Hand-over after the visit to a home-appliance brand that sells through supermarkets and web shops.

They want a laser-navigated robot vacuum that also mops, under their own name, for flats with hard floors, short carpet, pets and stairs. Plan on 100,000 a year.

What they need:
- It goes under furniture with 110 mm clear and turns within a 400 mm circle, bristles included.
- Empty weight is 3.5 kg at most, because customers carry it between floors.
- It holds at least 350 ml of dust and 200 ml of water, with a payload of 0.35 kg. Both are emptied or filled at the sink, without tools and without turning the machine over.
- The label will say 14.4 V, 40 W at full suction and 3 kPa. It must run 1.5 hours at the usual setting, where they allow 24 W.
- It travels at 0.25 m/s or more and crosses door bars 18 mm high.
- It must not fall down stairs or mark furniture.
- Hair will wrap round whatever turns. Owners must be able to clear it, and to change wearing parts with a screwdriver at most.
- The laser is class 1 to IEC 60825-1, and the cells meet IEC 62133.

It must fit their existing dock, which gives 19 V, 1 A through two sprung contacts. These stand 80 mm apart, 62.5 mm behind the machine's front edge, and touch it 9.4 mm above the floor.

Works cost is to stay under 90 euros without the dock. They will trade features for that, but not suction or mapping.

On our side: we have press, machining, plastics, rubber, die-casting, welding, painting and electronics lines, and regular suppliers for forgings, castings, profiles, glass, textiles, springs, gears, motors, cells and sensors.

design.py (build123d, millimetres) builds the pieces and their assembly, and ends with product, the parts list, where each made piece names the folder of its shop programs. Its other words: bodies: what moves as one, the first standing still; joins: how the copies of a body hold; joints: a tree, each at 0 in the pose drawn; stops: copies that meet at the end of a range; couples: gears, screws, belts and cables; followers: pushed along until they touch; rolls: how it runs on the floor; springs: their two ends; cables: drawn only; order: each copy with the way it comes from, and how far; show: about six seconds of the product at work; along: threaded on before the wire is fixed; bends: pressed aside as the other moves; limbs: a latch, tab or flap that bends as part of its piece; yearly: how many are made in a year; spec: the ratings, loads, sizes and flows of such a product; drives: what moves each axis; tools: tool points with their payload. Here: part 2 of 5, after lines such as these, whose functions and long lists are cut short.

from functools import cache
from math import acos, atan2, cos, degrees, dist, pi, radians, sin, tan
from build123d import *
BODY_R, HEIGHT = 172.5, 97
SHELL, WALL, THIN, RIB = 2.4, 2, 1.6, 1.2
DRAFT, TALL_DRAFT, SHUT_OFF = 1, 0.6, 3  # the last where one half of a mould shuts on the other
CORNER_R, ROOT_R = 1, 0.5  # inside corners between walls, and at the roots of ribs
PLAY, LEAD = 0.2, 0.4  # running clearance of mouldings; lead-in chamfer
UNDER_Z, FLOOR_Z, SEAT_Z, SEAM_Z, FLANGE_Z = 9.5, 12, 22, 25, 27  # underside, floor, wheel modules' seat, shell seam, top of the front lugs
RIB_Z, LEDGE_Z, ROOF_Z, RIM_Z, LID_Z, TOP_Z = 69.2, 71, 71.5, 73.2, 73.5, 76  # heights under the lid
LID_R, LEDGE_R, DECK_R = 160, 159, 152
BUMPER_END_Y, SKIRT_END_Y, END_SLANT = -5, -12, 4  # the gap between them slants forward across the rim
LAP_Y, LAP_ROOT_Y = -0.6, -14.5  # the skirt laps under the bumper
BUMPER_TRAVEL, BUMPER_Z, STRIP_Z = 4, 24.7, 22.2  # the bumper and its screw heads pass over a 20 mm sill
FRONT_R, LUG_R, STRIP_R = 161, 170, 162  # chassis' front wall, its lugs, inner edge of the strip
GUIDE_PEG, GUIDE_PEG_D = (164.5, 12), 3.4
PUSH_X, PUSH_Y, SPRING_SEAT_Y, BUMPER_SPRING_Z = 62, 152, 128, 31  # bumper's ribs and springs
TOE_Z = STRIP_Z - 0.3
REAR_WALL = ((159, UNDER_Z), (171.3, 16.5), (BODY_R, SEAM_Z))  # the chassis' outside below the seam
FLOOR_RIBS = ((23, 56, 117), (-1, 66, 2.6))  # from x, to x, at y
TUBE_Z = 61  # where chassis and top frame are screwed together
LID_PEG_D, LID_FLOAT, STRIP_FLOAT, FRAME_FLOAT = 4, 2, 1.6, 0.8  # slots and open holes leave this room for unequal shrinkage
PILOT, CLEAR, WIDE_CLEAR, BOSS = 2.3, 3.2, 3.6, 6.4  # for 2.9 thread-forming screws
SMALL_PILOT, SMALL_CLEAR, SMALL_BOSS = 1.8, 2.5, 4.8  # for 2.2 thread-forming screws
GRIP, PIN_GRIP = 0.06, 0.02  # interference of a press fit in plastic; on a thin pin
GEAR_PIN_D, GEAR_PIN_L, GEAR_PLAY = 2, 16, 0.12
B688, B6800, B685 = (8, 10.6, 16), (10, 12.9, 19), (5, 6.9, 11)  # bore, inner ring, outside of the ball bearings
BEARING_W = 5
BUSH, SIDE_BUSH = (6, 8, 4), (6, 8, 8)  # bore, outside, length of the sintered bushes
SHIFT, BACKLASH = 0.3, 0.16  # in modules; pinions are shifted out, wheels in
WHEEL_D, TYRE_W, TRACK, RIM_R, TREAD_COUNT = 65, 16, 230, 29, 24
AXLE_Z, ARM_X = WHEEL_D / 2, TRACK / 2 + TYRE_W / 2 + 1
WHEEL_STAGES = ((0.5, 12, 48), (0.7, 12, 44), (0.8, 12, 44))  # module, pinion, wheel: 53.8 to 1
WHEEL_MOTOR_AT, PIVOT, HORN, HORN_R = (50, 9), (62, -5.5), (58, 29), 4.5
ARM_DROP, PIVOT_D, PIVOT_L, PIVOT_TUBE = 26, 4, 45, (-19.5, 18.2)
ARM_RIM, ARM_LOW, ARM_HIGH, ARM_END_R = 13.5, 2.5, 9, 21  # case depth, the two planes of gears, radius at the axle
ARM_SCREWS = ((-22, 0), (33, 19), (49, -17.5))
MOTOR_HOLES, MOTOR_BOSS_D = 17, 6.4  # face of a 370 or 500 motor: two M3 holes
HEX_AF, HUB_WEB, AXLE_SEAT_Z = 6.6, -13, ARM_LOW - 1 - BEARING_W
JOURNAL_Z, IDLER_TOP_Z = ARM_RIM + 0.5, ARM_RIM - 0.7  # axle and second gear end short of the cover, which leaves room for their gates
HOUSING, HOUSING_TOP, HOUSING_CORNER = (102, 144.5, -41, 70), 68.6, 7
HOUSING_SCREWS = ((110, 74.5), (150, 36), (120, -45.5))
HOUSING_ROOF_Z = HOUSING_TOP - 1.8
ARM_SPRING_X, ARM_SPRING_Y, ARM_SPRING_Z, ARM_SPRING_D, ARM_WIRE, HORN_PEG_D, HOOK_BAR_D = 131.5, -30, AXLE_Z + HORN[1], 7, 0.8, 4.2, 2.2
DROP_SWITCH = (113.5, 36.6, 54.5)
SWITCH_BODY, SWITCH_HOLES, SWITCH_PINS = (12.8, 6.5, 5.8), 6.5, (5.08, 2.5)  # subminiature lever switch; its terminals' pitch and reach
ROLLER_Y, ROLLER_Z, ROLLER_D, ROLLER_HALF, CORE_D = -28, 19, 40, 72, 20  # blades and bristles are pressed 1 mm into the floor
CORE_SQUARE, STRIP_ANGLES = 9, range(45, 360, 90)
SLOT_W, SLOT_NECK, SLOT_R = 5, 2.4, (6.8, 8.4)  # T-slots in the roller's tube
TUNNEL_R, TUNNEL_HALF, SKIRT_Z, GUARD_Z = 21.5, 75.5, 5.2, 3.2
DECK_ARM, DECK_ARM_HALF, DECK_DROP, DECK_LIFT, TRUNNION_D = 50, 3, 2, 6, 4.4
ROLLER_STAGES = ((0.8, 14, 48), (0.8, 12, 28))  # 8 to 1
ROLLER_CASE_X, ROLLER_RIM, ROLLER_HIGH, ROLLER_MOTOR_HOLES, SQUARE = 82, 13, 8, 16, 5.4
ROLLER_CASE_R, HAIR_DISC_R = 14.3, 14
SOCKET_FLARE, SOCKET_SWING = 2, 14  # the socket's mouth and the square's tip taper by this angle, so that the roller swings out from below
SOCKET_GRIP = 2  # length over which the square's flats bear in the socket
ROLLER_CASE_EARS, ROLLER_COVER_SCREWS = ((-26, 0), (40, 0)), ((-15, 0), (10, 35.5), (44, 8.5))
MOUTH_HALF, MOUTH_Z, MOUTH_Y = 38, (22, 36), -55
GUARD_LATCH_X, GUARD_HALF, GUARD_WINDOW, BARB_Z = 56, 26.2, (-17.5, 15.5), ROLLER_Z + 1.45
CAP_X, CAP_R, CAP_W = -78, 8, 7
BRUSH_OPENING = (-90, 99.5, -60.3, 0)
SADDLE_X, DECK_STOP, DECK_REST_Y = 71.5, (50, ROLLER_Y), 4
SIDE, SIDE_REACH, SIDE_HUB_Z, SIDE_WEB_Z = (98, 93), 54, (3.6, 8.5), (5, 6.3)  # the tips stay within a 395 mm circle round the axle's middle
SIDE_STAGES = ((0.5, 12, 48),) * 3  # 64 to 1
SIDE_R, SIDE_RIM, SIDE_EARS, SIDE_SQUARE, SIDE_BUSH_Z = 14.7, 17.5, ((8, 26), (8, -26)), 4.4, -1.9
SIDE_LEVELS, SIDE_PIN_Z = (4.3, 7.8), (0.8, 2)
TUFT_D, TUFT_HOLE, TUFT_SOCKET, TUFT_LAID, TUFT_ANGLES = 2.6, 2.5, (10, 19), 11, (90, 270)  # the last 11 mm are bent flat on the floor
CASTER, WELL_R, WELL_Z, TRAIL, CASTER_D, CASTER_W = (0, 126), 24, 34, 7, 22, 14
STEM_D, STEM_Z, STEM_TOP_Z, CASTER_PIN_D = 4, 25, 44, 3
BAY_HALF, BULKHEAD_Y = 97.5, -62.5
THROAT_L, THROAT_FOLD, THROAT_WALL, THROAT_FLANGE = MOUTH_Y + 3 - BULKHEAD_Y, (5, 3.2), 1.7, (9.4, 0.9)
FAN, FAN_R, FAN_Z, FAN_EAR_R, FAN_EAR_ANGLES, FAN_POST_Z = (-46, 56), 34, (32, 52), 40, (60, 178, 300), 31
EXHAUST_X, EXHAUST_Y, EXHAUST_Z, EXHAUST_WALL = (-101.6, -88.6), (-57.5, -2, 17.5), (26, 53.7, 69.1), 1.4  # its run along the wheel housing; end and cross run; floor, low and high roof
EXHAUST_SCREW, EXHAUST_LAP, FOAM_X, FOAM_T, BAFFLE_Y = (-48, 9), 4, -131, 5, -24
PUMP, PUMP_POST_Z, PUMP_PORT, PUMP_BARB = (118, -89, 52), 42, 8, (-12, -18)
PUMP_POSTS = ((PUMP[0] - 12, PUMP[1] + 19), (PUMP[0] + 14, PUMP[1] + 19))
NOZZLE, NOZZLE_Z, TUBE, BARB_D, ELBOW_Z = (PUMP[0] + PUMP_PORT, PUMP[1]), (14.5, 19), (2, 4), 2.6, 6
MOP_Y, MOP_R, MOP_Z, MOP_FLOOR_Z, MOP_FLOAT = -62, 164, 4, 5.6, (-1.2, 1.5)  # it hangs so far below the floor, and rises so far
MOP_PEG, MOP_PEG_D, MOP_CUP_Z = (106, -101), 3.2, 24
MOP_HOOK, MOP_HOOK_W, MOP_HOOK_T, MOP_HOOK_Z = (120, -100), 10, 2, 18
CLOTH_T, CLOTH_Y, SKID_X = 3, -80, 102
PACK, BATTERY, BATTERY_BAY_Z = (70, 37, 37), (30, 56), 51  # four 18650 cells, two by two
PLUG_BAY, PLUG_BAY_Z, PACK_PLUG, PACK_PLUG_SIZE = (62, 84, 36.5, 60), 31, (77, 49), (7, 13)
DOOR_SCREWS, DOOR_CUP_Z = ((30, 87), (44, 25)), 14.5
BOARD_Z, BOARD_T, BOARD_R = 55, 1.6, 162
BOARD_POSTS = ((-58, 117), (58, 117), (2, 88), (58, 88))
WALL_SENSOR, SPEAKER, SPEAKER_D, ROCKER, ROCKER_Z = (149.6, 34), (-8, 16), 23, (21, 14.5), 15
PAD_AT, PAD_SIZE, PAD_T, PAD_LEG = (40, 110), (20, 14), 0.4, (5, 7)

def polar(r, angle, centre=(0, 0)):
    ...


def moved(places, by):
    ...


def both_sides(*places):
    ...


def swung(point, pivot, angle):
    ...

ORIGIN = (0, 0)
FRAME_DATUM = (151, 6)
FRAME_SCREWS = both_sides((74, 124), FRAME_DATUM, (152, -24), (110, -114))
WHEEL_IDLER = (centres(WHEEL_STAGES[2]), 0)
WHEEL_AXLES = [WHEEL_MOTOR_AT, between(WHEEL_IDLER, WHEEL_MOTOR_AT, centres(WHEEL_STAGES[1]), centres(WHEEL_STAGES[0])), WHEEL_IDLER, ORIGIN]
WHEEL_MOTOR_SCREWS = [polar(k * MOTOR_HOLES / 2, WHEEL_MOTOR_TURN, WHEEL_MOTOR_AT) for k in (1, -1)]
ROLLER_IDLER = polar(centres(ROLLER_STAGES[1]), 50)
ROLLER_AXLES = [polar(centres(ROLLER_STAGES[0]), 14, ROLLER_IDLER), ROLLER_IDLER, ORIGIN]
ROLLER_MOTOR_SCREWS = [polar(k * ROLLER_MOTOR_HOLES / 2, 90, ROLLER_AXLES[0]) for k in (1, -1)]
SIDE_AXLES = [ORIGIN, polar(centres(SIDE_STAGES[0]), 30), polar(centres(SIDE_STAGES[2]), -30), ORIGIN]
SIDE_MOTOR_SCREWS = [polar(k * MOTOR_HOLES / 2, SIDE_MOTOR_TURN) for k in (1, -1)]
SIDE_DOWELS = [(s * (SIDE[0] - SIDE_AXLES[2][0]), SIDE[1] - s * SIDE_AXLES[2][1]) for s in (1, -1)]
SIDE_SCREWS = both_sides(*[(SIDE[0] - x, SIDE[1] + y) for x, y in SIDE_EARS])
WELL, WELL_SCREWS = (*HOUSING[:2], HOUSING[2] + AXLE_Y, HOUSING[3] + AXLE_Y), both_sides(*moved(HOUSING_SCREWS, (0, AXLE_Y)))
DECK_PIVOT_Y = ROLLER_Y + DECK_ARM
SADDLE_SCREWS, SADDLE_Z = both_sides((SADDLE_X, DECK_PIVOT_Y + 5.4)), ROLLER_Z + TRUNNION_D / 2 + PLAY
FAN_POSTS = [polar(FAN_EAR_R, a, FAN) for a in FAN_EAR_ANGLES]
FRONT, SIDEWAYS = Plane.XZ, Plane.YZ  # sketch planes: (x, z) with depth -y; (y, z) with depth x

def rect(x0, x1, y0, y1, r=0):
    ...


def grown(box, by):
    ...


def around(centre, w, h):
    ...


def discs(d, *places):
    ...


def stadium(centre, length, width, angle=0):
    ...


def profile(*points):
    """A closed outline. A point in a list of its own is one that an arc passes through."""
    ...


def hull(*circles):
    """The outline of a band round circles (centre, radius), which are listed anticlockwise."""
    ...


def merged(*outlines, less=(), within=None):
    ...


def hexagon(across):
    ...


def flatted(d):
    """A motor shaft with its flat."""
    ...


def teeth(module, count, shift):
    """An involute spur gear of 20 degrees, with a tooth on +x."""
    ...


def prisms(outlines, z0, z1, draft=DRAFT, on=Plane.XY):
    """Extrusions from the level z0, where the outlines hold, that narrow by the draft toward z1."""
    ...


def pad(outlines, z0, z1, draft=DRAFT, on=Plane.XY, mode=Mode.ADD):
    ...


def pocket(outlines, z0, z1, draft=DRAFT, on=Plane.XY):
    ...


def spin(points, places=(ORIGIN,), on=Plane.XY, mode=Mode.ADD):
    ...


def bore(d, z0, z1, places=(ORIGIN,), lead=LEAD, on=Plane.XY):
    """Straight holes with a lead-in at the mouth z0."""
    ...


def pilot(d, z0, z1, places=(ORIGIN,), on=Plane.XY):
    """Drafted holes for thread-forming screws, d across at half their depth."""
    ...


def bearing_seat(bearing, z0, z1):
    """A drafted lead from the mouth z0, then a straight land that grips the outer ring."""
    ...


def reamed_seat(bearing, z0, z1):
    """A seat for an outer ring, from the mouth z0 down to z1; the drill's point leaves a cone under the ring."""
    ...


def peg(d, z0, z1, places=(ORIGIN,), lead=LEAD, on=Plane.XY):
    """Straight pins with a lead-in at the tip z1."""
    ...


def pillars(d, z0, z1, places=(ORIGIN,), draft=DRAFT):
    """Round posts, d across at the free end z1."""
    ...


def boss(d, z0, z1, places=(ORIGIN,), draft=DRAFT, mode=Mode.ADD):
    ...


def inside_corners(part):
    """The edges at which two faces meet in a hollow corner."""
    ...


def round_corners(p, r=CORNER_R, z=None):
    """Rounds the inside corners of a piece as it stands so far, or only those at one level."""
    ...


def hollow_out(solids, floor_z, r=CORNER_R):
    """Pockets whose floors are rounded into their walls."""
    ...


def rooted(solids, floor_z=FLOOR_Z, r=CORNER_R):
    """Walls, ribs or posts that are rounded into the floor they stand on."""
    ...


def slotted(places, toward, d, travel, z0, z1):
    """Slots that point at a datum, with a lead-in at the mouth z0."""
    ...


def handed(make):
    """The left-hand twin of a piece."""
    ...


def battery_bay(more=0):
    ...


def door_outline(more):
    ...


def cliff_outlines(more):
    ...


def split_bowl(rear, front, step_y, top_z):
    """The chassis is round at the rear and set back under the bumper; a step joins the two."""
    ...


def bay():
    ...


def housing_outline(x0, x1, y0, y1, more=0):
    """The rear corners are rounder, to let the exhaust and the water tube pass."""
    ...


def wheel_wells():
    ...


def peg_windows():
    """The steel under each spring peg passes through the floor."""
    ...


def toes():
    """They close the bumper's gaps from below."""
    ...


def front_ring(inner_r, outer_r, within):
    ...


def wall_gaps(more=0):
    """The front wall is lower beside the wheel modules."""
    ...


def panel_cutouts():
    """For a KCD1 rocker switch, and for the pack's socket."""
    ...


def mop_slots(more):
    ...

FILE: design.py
@cache
def make_chassis():
    x0, x1, y0, y1 = WELL
    rest_z = swung((DECK_REST_Y - WALL / 2, ROLLER_Z - DECK_ARM_HALF), (DECK_PIVOT_Y, ROLLER_Z), DECK_DROP)[1]
    root_z, mop_sockets = FLOOR_Z - 0.5, both_sides(MOP_PEG)
    short_bosses = ((WELL_SCREWS, SEAT_Z + 1), (SADDLE_SCREWS, SADDLE_Z), ([EXHAUST_SCREW], EXHAUST_Z[0]), (SIDE_SCREWS, FLOOR_Z + SIDE_RIM - WALL))
    tall_posts = ((BOARD_POSTS, BOARD_Z), (FAN_POSTS, FAN_POST_Z), (PUMP_POSTS, PUMP_POST_Z), ([WALL_SENSOR], FLANGE_Z + 1))
    with BuildPart() as bowl:  # its nose is a ramp that lifts the robot onto a sill
        add(split_bowl([(0, UNDER_Z), *REAR_WALL, (169.9, SEAM_Z), (169.8, FLANGE_Z), (0, FLANGE_Z)],
                       [(0, UNDER_Z), (151, UNDER_Z), (155.5, 12), (FRONT_R - 0.2, 21), (FRONT_R, SEAM_Z), (FRONT_R, FLANGE_Z), (0, FLANGE_Z)], SKIRT_END_Y, FLANGE_Z))
        add(split_bowl([(0, FLOOR_Z), (158.5, FLOOR_Z), (167.4, 16.8), [(168.1, 17.5)], (168.3, 18.4), (168.4, FLANGE_Z), (0, FLANGE_Z)],
                       [(0, FLOOR_Z), (150.3, FLOOR_Z), (153.7, 13.9), (FRONT_R - 2.4, 21.6), (FRONT_R - 2.2, FLANGE_Z), (0, FLANGE_Z)], SKIRT_END_Y - WALL, FLANGE_Z), mode=Mode.SUBTRACT)
        pad(front_ring(FRONT_R - 2.2, FRONT_R, merged(rect(-54, 54, 0, 200), *[rect(s * 84, s * 135, 78, 200) for s in (1, -1)])), FLANGE_Z, BOARD_Z - 5, TALL_DRAFT)
        pocket(wall_gaps(), SEAT_Z, FLANGE_Z, -DRAFT)
        # Three lugs take the bumper's blow; two more guide it
        pad(front_ring(FRONT_R - 1, LUG_R, merged(rect(-28, 28, 0, 200), *[rect(s * 100, s * 175, 93, 105) for s in (1, -1)])), SEAM_Z, FLANGE_Z, 0)
        lug_roots = inside_corners(bowl.part).filter_by_position(Axis.Z, SEAM_Z - 0.1, FLANGE_Z + 0.1).filter_by_position(Axis.Y, 90, BODY_R)
        fillet([edge for edge in lug_roots if edge.length > 10], THIN / 2)
        pad([rect(s * (FRONT_R - 1.5), s * 168.5, 2, 17, 1) for s in (1, -1)], SEAM_Z, FLANGE_Z, 0)
        pocket([stadium((x, y - (BUMPER_TRAVEL + 0.5) / 2), GUIDE_PEG_D + BUMPER_TRAVEL + 0.6, GUIDE_PEG_D + 0.9, 90) for x, y in both_sides(GUIDE_PEG)], SEAM_Z, FLANGE_Z, 0)
        pocket([rect(s * 166.3, s * 175, LAP_ROOT_Y - 0.5, 0) for s in (1, -1)], SEAM_Z, FLANGE_Z, 0)
        pad(toes(), TOE_Z - THIN, TOE_Z, 0)
        add(bay(), mode=Mode.SUBTRACT)
    with BuildPart() as p:
        # Walls, wells and bosses stand on the floor and run out into the bowl
        for s in (1, -1):
            guide = [(BAY_HALF, -140), (BAY_HALF + 2.6, -140), (BAY_HALF + 2.6, -60.4), (BAY_HALF + 0.4, -57.9), (94.5, -57.9), (94.5, BULKHEAD_Y + WALL + 0.1), (BAY_HALF, BULKHEAD_Y + WALL + 0.1),
                     (BAY_HALF, BULKHEAD_Y - 0.1), (94.5, BULKHEAD_Y - 0.1), (94.5, BULKHEAD_Y - 2.2), (BAY_HALF, BULKHEAD_Y - 2.2)]
            for wall in prisms(profile(*[(s * x, y) for x, y in guide]), root_z, RIB_Z - PLAY, TALL_DRAFT):  # the box's guide, with a groove for the bulkhead
                add(wall.fillet(CORNER_R, inside_corners(wall).sort_by(Axis.Y)[:1]))
            rooted(prisms(rect(s * BAY_HALF, s * (BAY_HALF + 1.2), -123, BULKHEAD_Y - 4.5), root_z, FLOOR_Z + 2, TALL_DRAFT), r=THIN / 2)
            rooted(prisms(rect(s * (BAY_HALF + 1.2), s * (BAY_HALF + 2.6), -139, BULKHEAD_Y), root_z, FLOOR_Z + 2, TALL_DRAFT))
            rooted(prisms(housing_outline(*sorted((s * x0, s * x1)), y0, y1), root_z, SEAT_Z, TALL_DRAFT))
            pocket(housing_outline(*sorted((s * x0, s * x1)), y0, y1, -WALL), root_z, SEAT_Z, -TALL_DRAFT)
            pad(rect(*around((s * PUSH_X, SPRING_SEAT_Y - 1), 8, 2.4)), root_z, BUMPER_SPRING_Z + 4)
            pad(rect(*around((s * PUSH_X, SPRING_SEAT_Y - 3.5), THIN, 5)), root_z, BUMPER_SPRING_Z + 2)
            pad(rect(s * (SADDLE_X - 0.5), s * (TUNNEL_HALF - 0.2), DECK_PIVOT_Y - 5, DECK_PIVOT_Y + 5), root_z, SADDLE_Z)
            pad(rect(*around((s * (TUNNEL_HALF + 1), DECK_REST_Y), 8, WALL)), root_z, rest_z)  # the brush deck hangs here when the robot is lifted
        pad([rect(x - 1.5, x + 1.5, y - 1, y + 6) for x, y in both_sides((PUSH_X, SPRING_SEAT_Y))], BUMPER_SPRING_Z - 1.5, BUMPER_SPRING_Z + 1.5, 0)
        rooted(prisms([rect(s * a, s * b, y - THIN / 2, y + THIN / 2) for a, b, y in FLOOR_RIBS for s in (1, -1)], root_z, FLOOR_Z + 4.5), r=ROOT_R)
        pad(door_outline(WALL + PLAY), root_z, FLOOR_Z + WALL, 0)
        rooted(prisms(rect(*battery_bay(WALL), 4), root_z, BATTERY_BAY_Z + WALL, TALL_DRAFT), FLOOR_Z + WALL)
        rooted(prisms(rect(*grown(PLUG_BAY, WALL), 4), root_z, PLUG_BAY_Z + WALL, TALL_DRAFT), FLOOR_Z + WALL)
        pad(rect(*around(ROCKER, 27, 21), 3), root_z, ROCKER_Z + WALL)  # the power switch lies sunk in the underside
        boss(13, root_z, DOOR_CUP_Z + WALL, DOOR_SCREWS)
        boss(BOSS, root_z, DOOR_CUP_Z + 9.5, DOOR_SCREWS)
        rooted(pillars(2 * (WELL_R + WALL) - 0.8, root_z, WELL_Z + WALL, [CASTER]))
        rooted(pillars(STEM_D + 2 * WALL + PLAY, WELL_Z, STEM_TOP_Z, [CASTER]), WELL_Z + WALL)
        rooted(pillars(10, root_z, TUBE_Z + 1.5, FRAME_SCREWS, TALL_DRAFT), r=THIN / 2)
        for places, z in short_bosses:
            rooted(pillars(BOSS, root_z, z, places), r=ROOT_R)
        for places, z in tall_posts:
            rooted(pillars(BOSS + 0.4, root_z, z, places, TALL_DRAFT))
        pad(cliff_outlines(THIN), root_z, FLOOR_Z + 3, 0)
        boss(SPEAKER_D + 2 * THIN, root_z, FLOOR_Z + 3, [SPEAKER])
        rooted(pillars(MOP_SPRING[1] + 1 + 2 * THIN, root_z, MOP_CUP_Z + WALL, mop_sockets))
        # The left rear room takes the exhaust: a web under the duct's mouth, two posts behind the foam and a baffle beside the wheel shut it off
        pad(merged(rect(-BAY_HALF - 0.3, THIN - BAY_HALF - 0.3, -59, y0 + 9), rect(0.1 - x0, THIN - BAY_HALF - 0.3, y0 + 9 - THIN, y0 + 9)), root_z, EXHAUST_Z[0], TALL_DRAFT)
        pad(rect(-x0 - 1, 1 - x0, y0 + 9 - THIN, y0 + 9), root_z, SEAT_Z, TALL_DRAFT)
        pad([rect(FOAM_X - 3, FOAM_X, y - 1.3, y + 1.3) for y in (y0 - 9, y0 - 33)], root_z, TUBE_Z, TALL_DRAFT)
        pad([rect(a, b, BAFFLE_Y - 1.2, BAFFLE_Y + 1.2) for a, b in ((-166.8, -155), (-149, -x1 - 0.3))], root_z, TUBE_Z, TALL_DRAFT)
        pad(mop_slots(THIN), root_z, MOP_HOOK_Z)
        spin([(0, root_z), (2.4, root_z), (2.3, 14), (BARB_D / 2 + 0.1, NOZZLE_Z[0]), (BARB_D / 2, NOZZLE_Z[1]), (0, NOZZLE_Z[1])], [NOZZLE])
        with BuildPart(mode=Mode.INTERSECT):
            add(split_bowl([(0, 11), (158.8, 11), (169.2, 16.7), (169.1, FLANGE_Z), (167.8, RIB_Z), (0, RIB_Z)],
                           [(0, 11), (150.6, 11), (154.6, 13), (FRONT_R - 1.2, 21.3), (FRONT_R - 1.2, RIB_Z), (0, RIB_Z)], SKIRT_END_Y - 1, RIB_Z))
        add(bowl.part)
        for s in (1, -1):  # skids lead a sill under the mop's nose
            pad(profile((MOP_Y + 0.5, UNDER_Z), (MOP_Y + 0.7, 5.2), (MOP_Y + 2, 5.2), (MOP_Y + 18, UNDER_Z)), s * (SKID_X - 1), s * (SKID_X + 1), 0, SIDEWAYS)
        # Openings and pockets from below
        add([*wheel_wells(), *peg_windows()], mode=Mode.SUBTRACT)
        pocket(merged(rect(-BAY_HALF, BAY_HALF, -200, -100), less=[discs(2 * LID_R)]), UNDER_Z, FLOOR_Z, 0)
        pocket(rect(*BRUSH_OPENING, 3), UNDER_Z, FLOOR_Z, 0)
        pocket(door_outline(PLAY), UNDER_Z, FLOOR_Z, 0)
        hollow_out(prisms(rect(*battery_bay(), 2), FLOOR_Z, BATTERY_BAY_Z, TALL_DRAFT), BATTERY_BAY_Z)
        hollow_out(prisms(rect(*PLUG_BAY, 2), FLOOR_Z, PLUG_BAY_Z, TALL_DRAFT), PLUG_BAY_Z)  # the pack is unplugged here, behind its door
        bore(9.8, FLOOR_Z, DOOR_CUP_Z, DOOR_SCREWS, 0)
        pilot(PILOT, DOOR_CUP_Z, DOOR_CUP_Z + 8.5, DOOR_SCREWS)
        hollow_out(pillars(2 * WELL_R - 0.8, UNDER_Z, WELL_Z, [CASTER]), WELL_Z)
        bore(STEM_D + PLAY, WELL_Z, STEM_TOP_Z, [CASTER])
        boss(6.6, UNDER_Z, TUBE_Z - WALL, FRAME_SCREWS, TALL_DRAFT, Mode.SUBTRACT)
        # A round seat places the top frame, a slot across from it clocks it, and the other six seats are open
        datum, across = both_sides(FRAME_DATUM)
        bore(WIDE_CLEAR, TUBE_Z - WALL, TUBE_Z, FRAME_SCREWS, 0)
        bore(BOSS + 0.3, TUBE_Z + 1.5, TUBE_Z, [datum])
        slotted([across], datum, BOSS + 0.3, FRAME_FLOAT, TUBE_Z + 1.5, TUBE_Z)
        bore(BOSS + 0.3 + FRAME_FLOAT, TUBE_Z + 1.5, TUBE_Z, [at for at in FRAME_SCREWS if at not in (datum, across)])
        for places, z in short_bosses:
            pilot(PILOT, z, max(z - 10, FLOOR_Z + 0.5), places)
        for places, z in tall_posts:
            pilot(PILOT, z, z - 9, places)
            boss(3.6, UNDER_Z, z - 10.5, places, TALL_DRAFT, Mode.SUBTRACT)
        pocket(cliff_outlines(0.05), FLOOR_Z + 3, FLOOR_Z, 0)
        pocket(cliff_outlines(-0.8), UNDER_Z, FLOOR_Z, 0)
        bore(SPEAKER_D + 0.1, FLOOR_Z + 3, FLOOR_Z, [SPEAKER])
        pocket([stadium((SPEAKER[0] + 4.8 * k, SPEAKER[1]), 19 - 3 * abs(k), 3.4, 90) for k in (-1, 0, 1)], UNDER_Z, FLOOR_Z, 0)
        boss(MOP_SPRING[1] + 1, UNDER_Z, MOP_CUP_Z, mop_sockets, mode=Mode.SUBTRACT)
        bore(MOP_PEG_D + 2 * PLAY, MOP_CUP_Z, MOP_CUP_Z + WALL, mop_sockets)
        pocket(mop_slots(0), MOP_HOOK_Z, UNDER_Z, -DRAFT)
        boss(3.6, UNDER_Z, FLOOR_Z + 2, SIDE_SCREWS, mode=Mode.SUBTRACT)
        bore(1.3, UNDER_Z, NOZZLE_Z[1], [NOZZLE], 0)
        pocket(discs(2 * (SIDE_R + PLAY), *both_sides(SIDE)), FLOOR_Z, FLOOR_Z + 3, -DRAFT)  # flat seats for the side gearcases
        bore(11 + PLAY, FLOOR_Z, UNDER_Z, both_sides(SIDE))
        bore(5.4, FLOOR_Z, UNDER_Z, SIDE_DOWELS)
        pocket(rect(*around(ROCKER, 23.4, 17.4), 1), UNDER_Z, ROCKER_Z)
        add(panel_cutouts(), mode=Mode.SUBTRACT)
        pocket([rect(*around(at, PAD_SIZE[0] + 1, PAD_SIZE[1] + 0.4), 1) for at in both_sides(PAD_AT)], UNDER_Z, UNDER_Z + 0.3, 0)
        pocket([rect(*around((x + k * (PAD_SIZE[0] / 2 - 0.5), y), 1.4, PAD_LEG[0] + 0.3)) for x, y in both_sides(PAD_AT) for k in (1, -1)], UNDER_Z, FLOOR_Z, 0)
        seat = TRUNNION_D / 2 + 0.1
        for s in (1, -1):
            pocket(profile((DECK_PIVOT_Y - seat - 0.3, SADDLE_Z), (DECK_PIVOT_Y - seat, ROLLER_Z), [(DECK_PIVOT_Y, ROLLER_Z - seat)], (DECK_PIVOT_Y + seat, ROLLER_Z), (DECK_PIVOT_Y + seat + 0.1, SADDLE_Z)),
                   s * (SADDLE_X - 4), s * (SADDLE_X + 4), 0, SIDEWAYS)
    return p.part


@cache
def make_battery_door():
    with BuildPart() as p:
        pad(door_outline(0), UNDER_Z, FLOOR_Z, 0)
        boss(9.4, FLOOR_Z, DOOR_CUP_Z, DOOR_SCREWS)
        pad([rect(*around((BATTERY[0] + x, BATTERY[1]), RIB, PACK[1] - 2)) for x in (-24, 0, 24)], FLOOR_Z, FLOOR_Z + 0.5, 0)
        bore(6.2, UNDER_Z, DOOR_CUP_Z - WALL, DOOR_SCREWS, 0)
        bore(CLEAR, UNDER_Z, DOOR_CUP_Z, DOOR_SCREWS, 0)
    return p.part


@cache
def make_charging_pad():
    half, t = PAD_SIZE[0] / 2, PAD_T
    with BuildPart() as p:  # one leg is the solder tag
        pad(rect(*around(ORIGIN, PAD_SIZE[0] - 4 * t - 1, PAD_SIZE[1]), 1), 0, t, 0)
        with BuildSketch(FRONT):
            with Locations((0, 10)):
                RectangleRounded(2 * half, 20, 2 * t)
                RectangleRounded(2 * (half - t), 20 - 2 * t, t, mode=Mode.SUBTRACT)
            add(rect(-half, half, 0, PAD_LEG[1]), mode=Mode.INTERSECT)
        extrude(amount=PAD_LEG[0] / 2, both=True)
    return p.part


# ---------------------------------------------------------------- gears
def pinion(stage, shaft_d, width):
    with BuildPart() as p:
        pad(teeth(stage[0], stage[1], SHIFT), 0, width, 0)
        pocket(flatted(shaft_d - GRIP), 0, width, 0)
    return p.part


def dished_wheel(stage, z0, z1, hub_r, web=2):
    """A toothed rim on a web in the middle."""
    module, _, count = stage
    pad(teeth(module, count, -SHIFT), z0, z1, 0)
    rim_r, deep = module * (count / 2 - 1.6) - 2, (z1 - z0 - web) / 2
    for face, way in ((z0, 1), (z1, -1)):
        spin([(hub_r, face), (rim_r, face), (rim_r - 0.3, face + way * deep), (hub_r + 0.3, face + way * deep)], mode=Mode.SUBTRACT)


def cluster(driven, driving, wheel_z, pinion_z):
    """A wheel and the next stage's pinion in one moulding; it turns on a steel pin."""
    ends = (*wheel_z, *pinion_z)
    with BuildPart() as p:
        dished_wheel(driven, *wheel_z, driving[0] * (driving[1] / 2 + 1.5))
        pad(teeth(driving[0], driving[1], SHIFT), *pinion_z, 0)
        bore(GEAR_PIN_D + GEAR_PLAY, min(ends), max(ends), lead=0.3)
    return p.part


@cache
def make_motor_pinion():
    return pinion(WHEEL_STAGES[0], 2, 4.4)


@cache
def make_first_gear():
    return cluster(*WHEEL_STAGES[:2], (ARM_LOW, ARM_LOW + 4), (ARM_LOW + 4, ARM_RIM - 0.3))


@cache
def make_second_gear():
    return cluster(*WHEEL_STAGES[1:], (ARM_HIGH, IDLER_TOP_Z), (ARM_LOW, ARM_HIGH))


@cache
def make_axle_gear():
    seat_z, end_z = AXLE_SEAT_Z, HUB_WEB + 0.2
    with BuildPart() as p:
        dished_wheel(WHEEL_STAGES[2], ARM_LOW, ARM_HIGH - 0.5, B688[1] / 2 - 0.1)
        peg(B688[1] - 0.2, ARM_LOW, ARM_LOW - 1, lead=0)
        peg(B688[0] + GRIP, ARM_LOW - 1, seat_z, lead=0.15)  # seat of a 688 bearing
        pad(hexagon(HEX_AF), seat_z, end_z, TALL_DRAFT)
        boss(BUSH[0] - PLAY, ARM_HIGH - 0.5, JOURNAL_Z, draft=TALL_DRAFT)
        boss(2.8, JOURNAL_Z, -2, mode=Mode.SUBTRACT, draft=TALL_DRAFT)
        pilot(PILOT, end_z, -4)
    return p.part


@cache
def make_side_gear():
    return cluster(*SIDE_STAGES[:2], (4, 7), (0, 4))


@cache
def make_side_output_gear():
    (module, _, count), z = SIDE_STAGES[2], SIDE_LEVELS[0]
    neck_z, end_z, web_z = SIDE_HUB_Z[1] - FLOOR_Z, SIDE_WEB_Z[1] - FLOOR_Z, SIDE_BUSH_Z + SIDE_BUSH[2] + PLAY
    with BuildPart() as p:  # cupped over the long bush, so that the teeth lie partly within its length
        pad(teeth(module, count, -SHIFT), z, z + 3, 0)
        boss(19, z + 3, web_z + THIN, draft=30)
        boss(16.4, z, web_z, mode=Mode.SUBTRACT)
        pad(discs(SIDE_BUSH[0] - 0.08), web_z, neck_z, TALL_DRAFT)
        pad(rect(*around(ORIGIN, SIDE_SQUARE, SIDE_SQUARE), 0.7), neck_z, end_z)
        pilot(SMALL_PILOT, end_z, web_z)
    return p.part


@cache
def make_roller_pinion():
    return pinion(ROLLER_STAGES[0], 2.3, 4.8)


@cache
def make_roller_gear():
    return cluster(*ROLLER_STAGES, (ROLLER_HIGH, ROLLER_RIM - 1), (ARM_LOW, ROLLER_HIGH))


@cache
def make_socket_gear():
    with BuildPart() as p:
        pad(teeth(ROLLER_STAGES[1][0], ROLLER_STAGES[1][2], -SHIFT), ARM_LOW, ROLLER_HIGH - 0.5, 0)
        spin([(5.2, ROLLER_HIGH - 0.5), (7.8, ROLLER_HIGH - 0.5), (7.6, ARM_LOW + 2), (5.4, ARM_LOW + 2)], mode=Mode.SUBTRACT)
        peg(B6800[1] - 0.3, ARM_LOW, WALL, lead=0)
        peg(B6800[0] + GRIP, WALL, WALL - BEARING_W)  # seat of a 6800 bearing
        pocket(rect(*around(ORIGIN, SQUARE + 0.3, SQUARE + 0.3)), WALL - BEARING_W, 5.5, TALL_DRAFT)
        mouth_w = SQUARE + 0.3 + 2 * SOCKET_FLARE * tan(radians(SOCKET_SWING))
        pocket(rect(*around(ORIGIN, mouth_w, mouth_w), 1), WALL - BEARING_W, WALL - BEARING_W + SOCKET_FLARE + 0.5, SOCKET_SWING)
    return p.part


# ---------------------------------------------------------------- gearcases
def case_walls(outline, screws, rim):
    """Walls and screw bosses of a gearcase, on its base plate."""
    pad(outline(0), WALL, rim)
    hollow_out(prisms(outline(-WALL), WALL, rim, -DRAFT), WALL)
    boss(SMALL_BOSS - 0.2, WALL, rim, screws)
    pilot(SMALL_PILOT, rim, 1.5, screws)


def pin_seats(axles):
    boss(5.4, 0, -2.2, axles)
    peg(5, WALL, ARM_LOW - PLAY, axles, 0)
    bore(GEAR_PIN_D - PIN_GRIP, ARM_LOW - PLAY, -1, axles, 0.3)


def case_cover(outline, screws, axles, rim):
    """A cover with a lip that laps into the case and keeps dust from the grease."""
    pad(merged(outline(0), discs(SMALL_BOSS + 0.2, *screws)), rim, rim + 1.8, 0)
    pad(merged(outline(-WALL + 0.1), less=[outline(-WALL - 0.8), discs(SMALL_BOSS + 0.6, *screws)]), rim, rim - 0.25, 0)
    boss(5, rim + 1.8, GEAR_PIN_L + 0.2, axles)
    bore(GEAR_PIN_D + 0.05, rim, GEAR_PIN_L - 0.9, axles, 0.3)
    bore(SMALL_CLEAR, rim, rim + 1.8, screws, 0)


def arm_outline(more):
    return hull((ORIGIN, ARM_END_R + more), (WHEEL_AXLES[1], 14.8 + more), (WHEEL_MOTOR_AT, 14 + more))


@cache
def make_right_arm():
    seat_z = AXLE_SEAT_Z
    with BuildPart() as p:
        horn, web = hull(((55, 17), 6), (HORN, HORN_R)), hull(((52, -1), 7), (PIVOT, 4.6))
        pad(merged(arm_outline(0), discs(SMALL_BOSS + 0.4, *ARM_SCREWS), horn, web), 0, WALL, 0)
        boss(B688[2] + 2 * WALL, 0, seat_z - WALL)
        boss(4.1, 0, -12, [HORN], TALL_DRAFT)  # presses the drop switch
        boss(HORN_PEG_D, WALL, 13, [HORN], TALL_DRAFT)  # takes the spring's hook
        round_corners(p)
        case_walls(arm_outline, ARM_SCREWS, ARM_RIM)
        for root, end in ((WALL, PIVOT_TUBE[1]), (0, PIVOT_TUBE[0])):
            boss(8.2, root, end, [PIVOT], TALL_DRAFT)
        pad(stadium(polar(4.6, 150, PIVOT), 4.4, 2.6, 150), WALL, ARM_RIM - 0.5)
        bore(PIVOT_D + PLAY, PIVOT_TUBE[1], 0, [PIVOT])
        bore(PIVOT_D + PLAY, PIVOT_TUBE[0], 0, [PIVOT])
        pad(rect(HORN[0] - 0.8, HORN[0] + 0.8, 19.5, HORN[1]), WALL, 6)
        reamed_seat(B688, WALL, seat_z)  # for a 688 bearing
        bore(B688[2] - 3, seat_z, seat_z - WALL, lead=0)
        pin_seats(WHEEL_AXLES[1:3])
        bore(MOTOR_BOSS_D + 0.1, 0, WALL, [WHEEL_MOTOR_AT], 0.3)
        bore(CLEAR, 0, WALL, WHEEL_MOTOR_SCREWS, 0)
        bore(6, WALL + CORNER_R, WALL, WHEEL_MOTOR_SCREWS, 0)  # flat seats for the heads
    return p.part


@cache
def make_left_arm():
    return handed(make_right_arm)


@cache
def make_right_arm_cover():
    seat_z = ARM_HIGH - PLAY
    with BuildPart() as p:
        case_cover(arm_outline, ARM_SCREWS, WHEEL_AXLES[1:3], ARM_RIM)
        boss(6, ARM_RIM + 0.5, IDLER_TOP_Z + 0.3, [WHEEL_IDLER])  # the second gear's thrust collar
        bore(GEAR_PIN_D + 0.05, IDLER_TOP_Z + 0.3, GEAR_PIN_L - 0.9, [WHEEL_IDLER], 0.3)
        boss(BUSH[1] + 2 * THIN, ARM_RIM, seat_z)
        boss(9.4, ARM_RIM + 1.8, GEAR_PIN_L + 0.4)
        boss(3, ARM_RIM, ARM_LOW + 5, [WHEEL_MOTOR_AT])  # keeps the pinion on its shaft
        bore(BUSH[1] - GRIP, seat_z, seat_z + BUSH[2])
        bore(BUSH[0] + 0.4, seat_z, ARM_RIM + 1.4, lead=0)
        bore(8.8, ARM_RIM, ARM_RIM + 1.8, [PIVOT], 0)
    return p.part


@cache
def make_left_arm_cover():
    return handed(make_right_arm_cover)


def motor_notch():
    return profile((28, SEAT_Z - 1), (57.3, SEAT_Z - 1), (57.3, 30.3), (59, 31.6), (64, 33), (64, 62), (28, 62))


def hook_slot(end_z):
    """The spring's hook drops in here, over a bar between two cheeks."""
    return prisms(rect(ARM_SPRING_X - 1.2, ARM_SPRING_X + 1.2, ARM_SPRING_Y - 2.5, ARM_SPRING_Y + 7), ARM_SPRING_Z, end_z, -SHUT_OFF)


def drop_switch_screws():
    return [(DROP_SWITCH[0] + k * SWITCH_HOLES / 2, DROP_SWITCH[1] - 1) for k in (1, -1)]


@cache
def make_right_wheel_housing():
    x0, x1 = HOUSING[:2]
    roof_z, cheek_z, horn = HOUSING_ROOF_Z, ARM_SPRING_Z - 2.5, swung(HORN, PIVOT, ARM_DROP)
    stop_y, stop_z = horn[0] - HORN_R, AXLE_Z + 23.2
    with BuildPart() as p:
        pad(housing_outline(*HOUSING), SEAT_Z, HOUSING_TOP, TALL_DRAFT)
        pad([stadium(polar(1.5, a, at), 12, 9, a) for at, a in zip(HOUSING_SCREWS, (-90, 180, 90))], SEAT_Z, SEAT_Z + 3, 0)
        pocket(housing_outline(*HOUSING, -WALL), SEAT_Z, roof_z, TALL_DRAFT)
        round_corners(p, z=roof_z)
        bore(BOSS + PLAY, SEAT_Z, SEAT_Z + 1, HOUSING_SCREWS, 0.3)
        bore(CLEAR, SEAT_Z, SEAT_Z + 3, HOUSING_SCREWS, 0)
        # While driving the arm rests on two ribs, the outer one tied to the wall; its horn meets a third when the wheel hangs
        pad(rect(ARM_X + ARM_RIM - 0.5, x1 - 1.2, -1, 1), AXLE_Z + ARM_END_R + 0.03, roof_z + 0.5, -TALL_DRAFT)
        pad(rect(ARM_X + 0.3, ARM_X + 2.9, -9, 0.1), AXLE_Z + ARM_END_R + 0.03, roof_z + 0.5, -TALL_DRAFT)
        pad(rect(ARM_X + 0.3, ARM_X + 2.3, 26, stop_y), stop_z, roof_z + 0.5, -TALL_DRAFT)
        pad(rect(*around((ARM_SPRING_X, ARM_SPRING_Y + 1.4), 5.6, 6.8)), cheek_z, roof_z + 0.5, -TALL_DRAFT)
        add([*hook_slot(HOUSING_TOP), *hook_slot(cheek_z)], mode=Mode.SUBTRACT)
        peg(HOOK_BAR_D, ARM_SPRING_X - 2, ARM_SPRING_X + 2, [(ARM_SPRING_Y + (ARM_WIRE + HOOK_BAR_D) / 2, ARM_SPRING_Z)], 0, SIDEWAYS)
        pocket(rect(ARM_SPRING_X - 4, ARM_SPRING_X + 4, ARM_SPRING_Y + 5.2, 64, 1), roof_z, HOUSING_TOP, 0)
        boss(SMALL_BOSS, roof_z + 0.5, DROP_SWITCH[2] + SWITCH_BODY[2], drop_switch_screws())
        pilot(SMALL_PILOT, DROP_SWITCH[2] + SWITCH_BODY[2], roof_z + 0.4, drop_switch_screws())
        pocket(motor_notch(), x0 - 1, x0 + 3, 0, SIDEWAYS)
        bore(PIVOT_D - GRIP, x1, x0 - 1, [(PIVOT[0], AXLE_Z + PIVOT[1])], on=SIDEWAYS)
    return p.part


@cache
def make_left_wheel_housing():
    with BuildPart() as p:
        add(make_right_wheel_housing())
        mirror(about=Plane.YZ, mode=Mode.REPLACE)
    return p.part


def hub_rim():
    """The outside of the wheel's rim, with the ridge that keys the tyre."""
    z0, z1 = -1 - TYRE_W, -1
    return [(RIM_R - 0.1, z0), (RIM_R, HUB_WEB - WALL), (RIM_R + 0.8, HUB_WEB - WALL), (RIM_R + 0.8, HUB_WEB), (RIM_R, HUB_WEB), (RIM_R - 0.2, z1)]


@cache
def make_wheel_hub():
    rim, seat_z = hub_rim(), AXLE_SEAT_Z
    with BuildPart() as p:
        spin([(0, HUB_WEB - WALL), (RIM_R - 2.3, HUB_WEB - WALL), (RIM_R - 1.8, rim[0][1]), *rim, (RIM_R - 1.8, rim[-1][1]), (RIM_R - 2, HUB_WEB), (0, HUB_WEB)])
        boss(B688[1] - 0.2, HUB_WEB, seat_z)
        fillet(inside_corners(p.part).filter_by(lambda edge: edge.radius < RIM_R - 1), CORNER_R)
        with BuildPart() as spokes:
            pad(discs(2 * RIM_R - 0.6), HUB_WEB - 1, HUB_WEB, 0)
            pad([stadium(polar(16, 60 * k + 30), 24, 1.4, 60 * k + 30) for k in range(6)], HUB_WEB, -7)
            round_corners(spokes, ROOT_R)
        pocket(hexagon(HEX_AF + 0.1), seat_z, HUB_WEB, TALL_DRAFT)
        bore(HEX_AF, seat_z, seat_z - 1, lead=0.8)
        bore(CLEAR, HUB_WEB, HUB_WEB - WALL, lead=0)
    return p.part


@cache
def make_tyre():
    rim, r, step = hub_rim(), WHEEL_D / 2, 360 / TREAD_COUNT
    with BuildPart() as p:  # two staggered rows of blocks
        for end, turn in ((rim[0][1], 0), (rim[-1][1], step / 2)):
            tread = []
            for a in (turn + step * k for k in range(TREAD_COUNT)):
                tread += [polar(r - 1.5, a - 5.5), polar(r, a - 4.7), [polar(r, a)], polar(r, a + 4.7), polar(r - 1.5, a + 5.5)]
            pad(profile(*tread), -1 - TYRE_W / 2, end, TALL_DRAFT)
        spin([(0, rim[0][1]), *rim, (0, rim[-1][1])], mode=Mode.SUBTRACT)
    return p.part


def side_outline(more):
    return hull(*[(at, SIDE_R + more) for at in (ORIGIN, SIDE_AXLES[2], SIDE_AXLES[1])])


def side_flange():
    return merged(side_outline(0.2), hull(*[(at, 3.8) for at in SIDE_EARS]))


@cache
def make_side_gearcase():
    with BuildPart() as p:
        pad(side_outline(-0.2), 0, SIDE_RIM - WALL, -DRAFT)
        pad(side_flange(), SIDE_RIM - WALL, SIDE_RIM, 0)
        hollow_out(prisms(side_outline(-1.8), WALL, SIDE_RIM, -DRAFT), WALL, THIN / 2)
        peg(11, 0, SIDE_HUB_Z[1] + 1 - FLOOR_Z)
        boss(SIDE_BUSH[1] + 2 * THIN, WALL, SIDE_BUSH_Z + SIDE_BUSH[2] - 0.5)
        bore(SIDE_BUSH[1] - GRIP, SIDE_BUSH_Z + SIDE_BUSH[2] - 0.5, SIDE_BUSH_Z)
        bore(BUSH[0] + 0.6, 0, -3, lead=0)
        boss(5, 0, -2.4, SIDE_AXLES[2:3])  # clocks the case in the chassis
        for at, z, pin_z in zip(SIDE_AXLES[2:0:-1], SIDE_LEVELS, SIDE_PIN_Z):
            boss(4.3, WALL, z - PLAY, [at])
            bore(GEAR_PIN_D - PIN_GRIP, z - PLAY, pin_z, [at], 0.3)
        bore(CLEAR, SIDE_RIM, SIDE_RIM - WALL, SIDE_EARS, 0)
    return p.part


@cache
def make_side_cover():
    with BuildPart() as p:
        pad(side_flange(), SIDE_RIM, SIDE_RIM + WALL, 0)
        pad(merged(side_outline(-1.7), less=[side_outline(-2.8)]), SIDE_RIM, SIDE_RIM - 1.5, 0)
        for at, z, pin_z in zip(SIDE_AXLES[2:0:-1], SIDE_LEVELS, SIDE_PIN_Z):
            boss(4.3, SIDE_RIM, z + 7 + PLAY, [at])
            bore(GEAR_PIN_D + 0.05, z + 7 + PLAY, pin_z + GEAR_PIN_L + PLAY, [at], 0.3)
        bore(MOTOR_BOSS_D + 0.1, SIDE_RIM + WALL, SIDE_RIM, lead=0.3)
        bore(CLEAR, SIDE_RIM, SIDE_RIM + WALL, [*SIDE_EARS, *SIDE_MOTOR_SCREWS], 0)
    return p.part


def tuft_planes():
    return [Plane((0, 0, sum(SIDE_HUB_Z) / 2), z_dir=(*polar(1, a), 0)) for a in TUFT_ANGLES]

@cache
def make_side_brush_hub():
    (z0, z1), (floor_r, mouth_r), hole_r = SIDE_HUB_Z, TUFT_SOCKET, TUFT_HOLE / 2
    with BuildPart() as p:
        pad(merged(discs(18), *[profile(*[swung(q, ORIGIN, a) for q in ((5, -2.3), (mouth_r, -2.2), (mouth_r, 2.2), (5, 2.3))]) for a in TUFT_ANGLES]), z1, z0)
        spin([(4.6, z1), (7.4, z1), (7.3, z0 + THIN), (4.7, z0 + THIN)], mode=Mode.SUBTRACT)
        pocket(rect(*around(ORIGIN, SIDE_SQUARE + 0.1, SIDE_SQUARE + 0.1), 0.4), z1, SIDE_WEB_Z[1])
        bore(4.8, z0, SIDE_WEB_Z[0], lead=0)  # sinks the screw's head
        bore(SMALL_CLEAR, z0, z1, lead=0)
        for plane in tuft_planes():  # drilled for the tufts
            spin([(0, mouth_r), (hole_r + 0.3, mouth_r), (hole_r, mouth_r - 0.3), (hole_r, floor_r), (0, floor_r - 0.6 * hole_r)], on=plane, mode=Mode.SUBTRACT)
    return p.part


@cache
def make_felt_washer():
    with BuildPart() as p:
        pad(merged(discs(13.5), less=[discs(SIDE_BUSH[0] - 2 * PLAY)]), 0, 1, 0)
    return p.part


# ---------------------------------------------------------------- brush deck and roller
def roller_case_outline(more):
    """Its nose is set back, so that the wheel motor swings past."""
    (x, y), idler, _ = ROLLER_AXLES
    return hull((ORIGIN, ROLLER_CASE_R + more), (idler, 22.3 + more), ((x - 1.5, y), 13.3 + more), (idler, 22.3 + more))


@cache
def make_roller_gearcase():
    with BuildPart() as p:
        ears = [hull((ROLLER_CASE_EARS[0], 3.8), ((-8, 0), 8)), hull((ROLLER_CASE_EARS[1], 3.8), ((30, 10), 9))]
        pad(merged(roller_case_outline(0), discs(SMALL_BOSS + 0.4, *ROLLER_COVER_SCREWS), *ears), 0, WALL, 0)
        case_walls(roller_case_outline, ROLLER_COVER_SCREWS, ROLLER_RIM)
        boss(B6800[2] + 2 * WALL, 0, WALL - BEARING_W - 1.3)
        reamed_seat(B6800, WALL, WALL - BEARING_W)  # for a 6800 bearing
        bore(B6800[2] - 2, 0, -5, lead=0)
        pin_seats([ROLLER_IDLER])
        bore(10.1, 0, WALL, ROLLER_AXLES[:1], 0.3)  # pilot of a 385 motor
        bore(2.7, 0, WALL, ROLLER_MOTOR_SCREWS, 0)
        bore(CLEAR, 0, WALL, ROLLER_CASE_EARS, 0)
    return p.part


@cache
def make_roller_cover():
    thrust_z = ROLLER_RIM - 1 + PLAY
    with BuildPart() as p:
        case_cover(roller_case_outline, ROLLER_COVER_SCREWS, [ROLLER_IDLER], ROLLER_RIM)
        boss(6, ROLLER_RIM + 0.5, thrust_z, [ROLLER_IDLER])  # a thrust collar keeps the gate in the gear's rim off the cover
        bore(GEAR_PIN_D + 0.05, thrust_z, GEAR_PIN_L - 0.9, [ROLLER_IDLER], 0.3)
    return p.part


def arch(r, x0, x1, outside, mode, end_r=0):
    """A vault along the roller, from the skirt's edge over its axis. The outside is widest at the axis, the inside at the edge."""
    lean = tan(radians(DRAFT)) * (-1 if outside else 1)
    ends = rect(x0, x1, ROLLER_Y - 40, ROLLER_Y + 40)
    with BuildPart() as vault:
        pad(ends, ROLLER_Z if outside else SKIRT_Z, 60, TALL_DRAFT)
        if outside:
            pad(ends, ROLLER_Z, SKIRT_Z, TALL_DRAFT)
        half, spring_z = polar(r, DRAFT if end_r else 0, (0, ROLLER_Z))  # a rounded vault runs smoothly into its walls
        foot = half + (spring_z - SKIRT_Z) * lean
        section = [(-foot, SKIRT_Z), (foot, SKIRT_Z), (half, spring_z), [(0, ROLLER_Z + r)], (-half, spring_z)]
        pad(profile(*[[(q[0][0] + ROLLER_Y, q[0][1])] if isinstance(q, list) else (q[0] + ROLLER_Y, q[1]) for q in section]), -100, 100, 0, SIDEWAYS, Mode.INTERSECT)
        if end_r:
            fillet([edge for edge in vault.edges() if edge.bounding_box().size.X < 1 and edge.center().Z > SKIRT_Z + 1], end_r)
    add(vault.part, mode=mode)


def mouth(more):
    return (-MOUTH_HALF - more, MOUTH_HALF + more, MOUTH_Z[0] - more, MOUTH_Z[1] + more)


def deck_screws():
    return moved(ROLLER_CASE_EARS, (ROLLER_Y, ROLLER_Z))


@cache
def make_brush_deck():
    outer_r, end_x, h, tip = TUNNEL_R + WALL + 0.2, TUNNEL_HALF + WALL, DECK_ARM_HALF, TRUNNION_D / 2 - 0.1
    latches = [(x, k) for x in (GUARD_LATCH_X, -GUARD_LATCH_X) for k in (1, -1)]
    with BuildPart() as p:
        arch(outer_r, -end_x, end_x, True, Mode.ADD)
        arch(CAP_R + 2.4, CAP_X - CAP_W - 2.6, -TUNNEL_HALF, True, Mode.ADD)
        round_corners(p)
        pad(rect(-MOUTH_HALF - WALL, MOUTH_HALF + WALL, MOUTH_Y, ROLLER_Y), MOUTH_Z[0] - WALL, MOUTH_Z[1] + WALL, TALL_DRAFT)
        for s in (1, -1):  # arms with gussets and trunnions
            arm = profile((-8, ROLLER_Z - h), (15.5, ROLLER_Z - h), (DECK_PIVOT_Y + 1, ROLLER_Z - tip), (DECK_PIVOT_Y + 1, ROLLER_Z + tip), (15.5, ROLLER_Z + h), (-8, ROLLER_Z + h))
            pad(arm, s * TUNNEL_HALF, s * (end_x + 0.6), 0, SIDEWAYS)
            pad(profile((s * 64, -6), (s * (TUNNEL_HALF + 1), -6), (s * (TUNNEL_HALF + 1), 14)), ROLLER_Z - 1, ROLLER_Z + 1, 0)
            peg(TRUNNION_D, s * (end_x + 0.6), s * (SADDLE_X - 1), [(DECK_PIVOT_Y, ROLLER_Z)], on=SIDEWAYS)
        peg(BOSS, ROLLER_CASE_X - 10, ROLLER_CASE_X, deck_screws(), 0, SIDEWAYS)
        pad([rect(x - 7.5, x + 7.5, ROLLER_Y + k * 22, ROLLER_Y + k * (GUARD_HALF + 2.6), 1) for x, k in latches], ROLLER_Z - 1, ROLLER_Z + 1, 0)
        arch(TUNNEL_R, -TUNNEL_HALF - 0.15, TUNNEL_HALF + 0.15, False, Mode.SUBTRACT, CORNER_R)
        arch(CAP_R + 0.15, CAP_X - CAP_W - 0.45, CAP_X + 0.5, False, Mode.SUBTRACT)
        arch(2, CAP_X - CAP_W - 1, CAP_X, False, Mode.SUBTRACT)  # clears the gate in the cap's end
        arch(4.8, CAP_X - 1, end_x + 1, False, Mode.SUBTRACT)
        pocket([rect(x - 5.3, x + 5.3, ROLLER_Y + k * (outer_r + 0.1), ROLLER_Y + k * (GUARD_HALF + 0.4)) for x, k in latches], ROLLER_Z - 1, ROLLER_Z + 1, 0)
        pocket(rect(*mouth(0), 1), -MOUTH_Y, -ROLLER_Y + 8, TALL_DRAFT, FRONT)
        bore(PILOT, ROLLER_CASE_X, ROLLER_CASE_X - 8.5, deck_screws(), on=SIDEWAYS)
    return p.part


def latch_widths(inner=GUARD_HALF - 4, outer=GUARD_HALF + 4, top_z=30):
    """The guard's four latches taper, so that the steel under their barbs shuts off."""
    return prisms([rect(x - 5.5, x + 5.5, k * inner, k * outer) for x in (GUARD_LATCH_X, -GUARD_LATCH_X) for k in (1, -1)], SKIRT_Z, top_z, SHUT_OFF)


@cache
def make_brush_guard():
    hook_z, left = BARB_Z, CAP_X - CAP_W - 2.6
    with BuildPart() as latches:  # the barbs slope both ways: a firm pull at the guard's edge takes it off
        for k in (1, -1):
            hook = [(-1.7, SKIRT_Z), (0, SKIRT_Z), (0.2, hook_z - 0.55), (1, hook_z), (1, hook_z + 0.5), (-0.1, hook_z + 2.6), (-1.2, hook_z + 2.6)]
            pad(profile(*[(k * (GUARD_HALF + y), z) for y, z in hook]), -70, 70, 0, SIDEWAYS)
        add(latch_widths(), mode=Mode.INTERSECT)
    with BuildPart() as p:
        with BuildSketch(SIDEWAYS.offset(left)):  # the leading edge is ramped for carpet
            add(profile((-GUARD_HALF, GUARD_Z), (GUARD_HALF - 2.5, GUARD_Z), (GUARD_HALF, SKIRT_Z - 0.9), (GUARD_HALF, SKIRT_Z), (-GUARD_HALF, SKIRT_Z)))
        extrude(amount=TUNNEL_HALF + WALL - left)
        pocket(rect(-ROLLER_HALF - 2, ROLLER_HALF + 2, *GUARD_WINDOW, 1), GUARD_Z, SKIRT_Z, 0)
        for s in (1, -1):  # the deck rides on two skids, which set the brush's depth
            pad(profile((-14, GUARD_Z), [(0, 0)], (14, GUARD_Z)), s * (ROLLER_HALF + 2.8), s * (ROLLER_HALF + 4.8), 0, SIDEWAYS)
        add(latches.part)
        pad(rect(*around((CAP_X - CAP_W / 2, 0), 2, 10)), SKIRT_Z, ROLLER_Z - CAP_R - 0.05)  # holds the bearing cap up
        pad([rect(*around((s * (TUNNEL_HALF + 1.1), 0), 1.6, 9.4)) for s in (1, -1)], SKIRT_Z, ROLLER_Z - 5.5)  # close the slots in the deck's ends
    return p.part


# The scraper's channel grips the rear edge of the guard's window, so that a sill pushes it further on
SCRAPER = [(y + GUARD_WINDOW[0], z) for y, z in ((-7, GUARD_Z), (0, GUARD_Z), (0, SKIRT_Z), (-3.6, SKIRT_Z), (-3.6, SKIRT_Z + 1), (1, SKIRT_Z + 1), (1, GUARD_Z - 0.6),
                                                 (3.2, 0.02), (2, 0.02), (0.2, GUARD_Z - 1), (-7, GUARD_Z - 1))]


@cache
def make_scraper():
    with BuildPart() as p:
        pad(profile(*SCRAPER), -ROLLER_HALF, ROLLER_HALF, 0, SIDEWAYS)
    return p.part


def t_slot(less):
    """A slot's section, or a little less for the foot that slides into it; it points along +y."""
    (floor_r, neck_r), half, neck = SLOT_R, SLOT_W / 2 - less, SLOT_NECK / 2 - less
    right = [(half, floor_r + less), (half, neck_r - less), (neck, neck_r - less), (neck, CORE_D / 2 + 0.5)]
    return [*right, *[(-x, y) for x, y in reversed(right)]]


def core_square(less):
    return profile(*[polar((CORE_SQUARE - less) / 2**0.5, 90 * k) for k in range(4)])


def roller_section():
    return merged(discs(CORE_D), less=[core_square(0), *[profile(*[swung(q, ORIGIN, a) for q in t_slot(0)]) for a in STRIP_ANGLES]])


@cache
def make_roller_tube():
    with BuildPart() as p:  # blades and bristle strips slide into its slots; the end discs shut them in
        pad(roller_section(), -ROLLER_HALF, ROLLER_HALF, 0)
    return p.part


def roller_end(neck_d, neck_z):
    """A square plug for the tube, and the disc that keeps hair from the bearings."""
    z = ROLLER_HALF
    spin([(0, z), (HAIR_DISC_R, z), (HAIR_DISC_R, z + THIN), (neck_d / 2 + 0.05, z + THIN), (neck_d / 2, neck_z), (0, neck_z)])
    pad(core_square(0.1), z, z - 8)
    boss(5.4, z - 8, z, mode=Mode.SUBTRACT)


@cache
def make_roller_drive_end():
    waist_z = ROLLER_CASE_X + WALL - BEARING_W + SOCKET_FLARE
    neck_z, band_z, end_z = waist_z - SOCKET_FLARE - 1.2, waist_z + SOCKET_GRIP, waist_z + 4
    with BuildPart() as p:
        roller_end(7.8, neck_z)
        pad(rect(*around(ORIGIN, SQUARE + 0.1, SQUARE + 0.1), 1), neck_z, band_z, TALL_DRAFT)
        pad(rect(*around(ORIGIN, SQUARE - 0.05, SQUARE - 0.05), 1), band_z, end_z, SOCKET_SWING)
        boss(2, ROLLER_HALF, end_z - 1.5, mode=Mode.SUBTRACT)
    return p.part


@cache
def make_roller_idle_end():
    with BuildPart() as p:
        roller_end(B685[1] - 0.2, -CAP_X + 0.2)
        peg(B685[0] + GRIP, -CAP_X + 0.2, -CAP_X + 0.2 + BEARING_W)  # seat of a 685 bearing
        boss(1.8, ROLLER_HALF, -CAP_X + 3.5, mode=Mode.SUBTRACT)
    return p.part


@cache
def make_bearing_cap():
    with BuildPart() as p:
        pad(merged(discs(2 * CAP_R), rect(-4.5, 4.5, -CAP_R, 0)), 0, CAP_W, TALL_DRAFT)
        bearing_seat(B685, 0, BEARING_W + 0.2)  # for a 685 bearing
        bore(8.6, 0, BEARING_W + 0.7, lead=0)
    return p.part


def chevron(width, past=-0.2):
    """A band along the roller that leads dirt to the middle."""
    half, sweep_by = ROLLER_HALF + past, 3
    line = [(sweep_by * (1 - 2 * abs(y) / ROLLER_HALF), y) for y in (-half, 0, half)]
    return profile(*[(x + width / 2, y) for x, y in line], *[(x - width / 2, y) for x, y in reversed(line)])


def roller_strip():
    """The foot that slides into a slot, and the back that lies over it."""
    half, r = ROLLER_HALF - 0.2, CORE_D / 2
    pad([profile(*t_slot(0.1)), rect(-4.2, 4.2, r + 0.1, r + 1.4)], -half, half, 0, FRONT)


@cache
def make_roller_blade():
    with BuildPart() as p:
        pad(chevron(1.4), CORE_D / 2 + 1, ROLLER_D / 2 + 1, 0)
        pad(discs(ROLLER_D), -80, 80, 0, FRONT, Mode.INTERSECT)
        roller_strip()
    return p.part


def throat_folds():
    """Depth, and how far the bellows' inside stands out from the mouth there; last comes the lip that seals on the box."""
    seat, (fold, end), flange_z = WALL - 0.1, THROAT_FOLD, THROAT_L + THROAT_FLANGE[1]
    return [(z, seat + out) for z, out in ((0, 0), (3, 0), (5.5, fold), (8, 0), (THROAT_L, end), (flange_z, end), (flange_z + 2.3, end + 2.9))]


def throat_body(more):
    folds = throat_folds()
    return [solid for (z0, out0), (z1, out1) in zip(folds, folds[1:]) for solid in prisms(rect(*mouth(more + out0)), z0, z1, degrees(atan2(out0 - out1, z1 - z0)))]


@cache
def make_throat():
    """A bellows of 40 Shore A, 0.8 thick on its slopes; its 15 mm of folds need 14 at the deck's full lift. The box bends the lip back by 0.5."""
    with BuildPart() as p:
        add([*throat_body(THROAT_WALL)[:-1], throat_body(1.35)[-1]])
        pad(rect(*mouth(THROAT_FLANGE[0]), 2), THROAT_L, THROAT_L + THROAT_FLANGE[1], 0)
        add(throat_body(0), mode=Mode.SUBTRACT)
    return p.part


# ---------------------------------------------------------------- caster
def caster_slot(more):
    return rect(*around((0, -TRAIL), CASTER_W + 1 + 2 * more, CASTER_D + 2 + 2 * more), 1 + more)


@cache
def make_caster_fork():
    r, top_z, axle_z = WELL_R - 1.4, STEM_Z + WALL, CASTER_D / 2
    with BuildPart() as p:
        spin([(0, 6), (12, 6), [(19.6, 10.4)], (r - 0.2, 18), (r, top_z), (r - THIN, top_z), (r - THIN - 0.2, 18), [(18.4, 11.5)], (11.8, 6 + THIN), (0, 6 + THIN)])
        with BuildPart():
            pad(merged(caster_slot(THIN), rect(*around((0, -r), CASTER_W + 1 + 2 * THIN, 12))), 6, top_z)
            pad(rect(-21, 21, -TRAIL - 2.2, -TRAIL + 2.2), 6, axle_z + 3)
            spin([(0, 7), (12, 7), [(19, 11)], (r - 1, 18), (r - 0.8, top_z), (0, top_z)], mode=Mode.INTERSECT)
        boss(STEM_D + 2 * WALL, top_z, WELL_Z)
        pocket(caster_slot(0), 5, STEM_Z)
        bore(STEM_D - GRIP, STEM_Z, WELL_Z)
        bore(CASTER_PIN_D - GRIP, -r, r, [(-TRAIL, axle_z)], 0, SIDEWAYS)
    return p.part


@cache
def make_caster_wheel():
    r, half = CASTER_D / 2, CASTER_W / 2
    with BuildPart() as p:
        spin([(0, -half), (3.4, -half), (3.6, -1), (r - 3.2, -1), (r - 3, -half + 0.3), (r - 1.6, -half + 0.3), [(r, 0)], (r - 1.6, half - 0.3), (r - 3, half - 0.3), (r - 3.2, 1), (3.6, 1), (3.4, half), (0, half)])
        bore(CASTER_PIN_D + PLAY, -half, half)
    return p.part
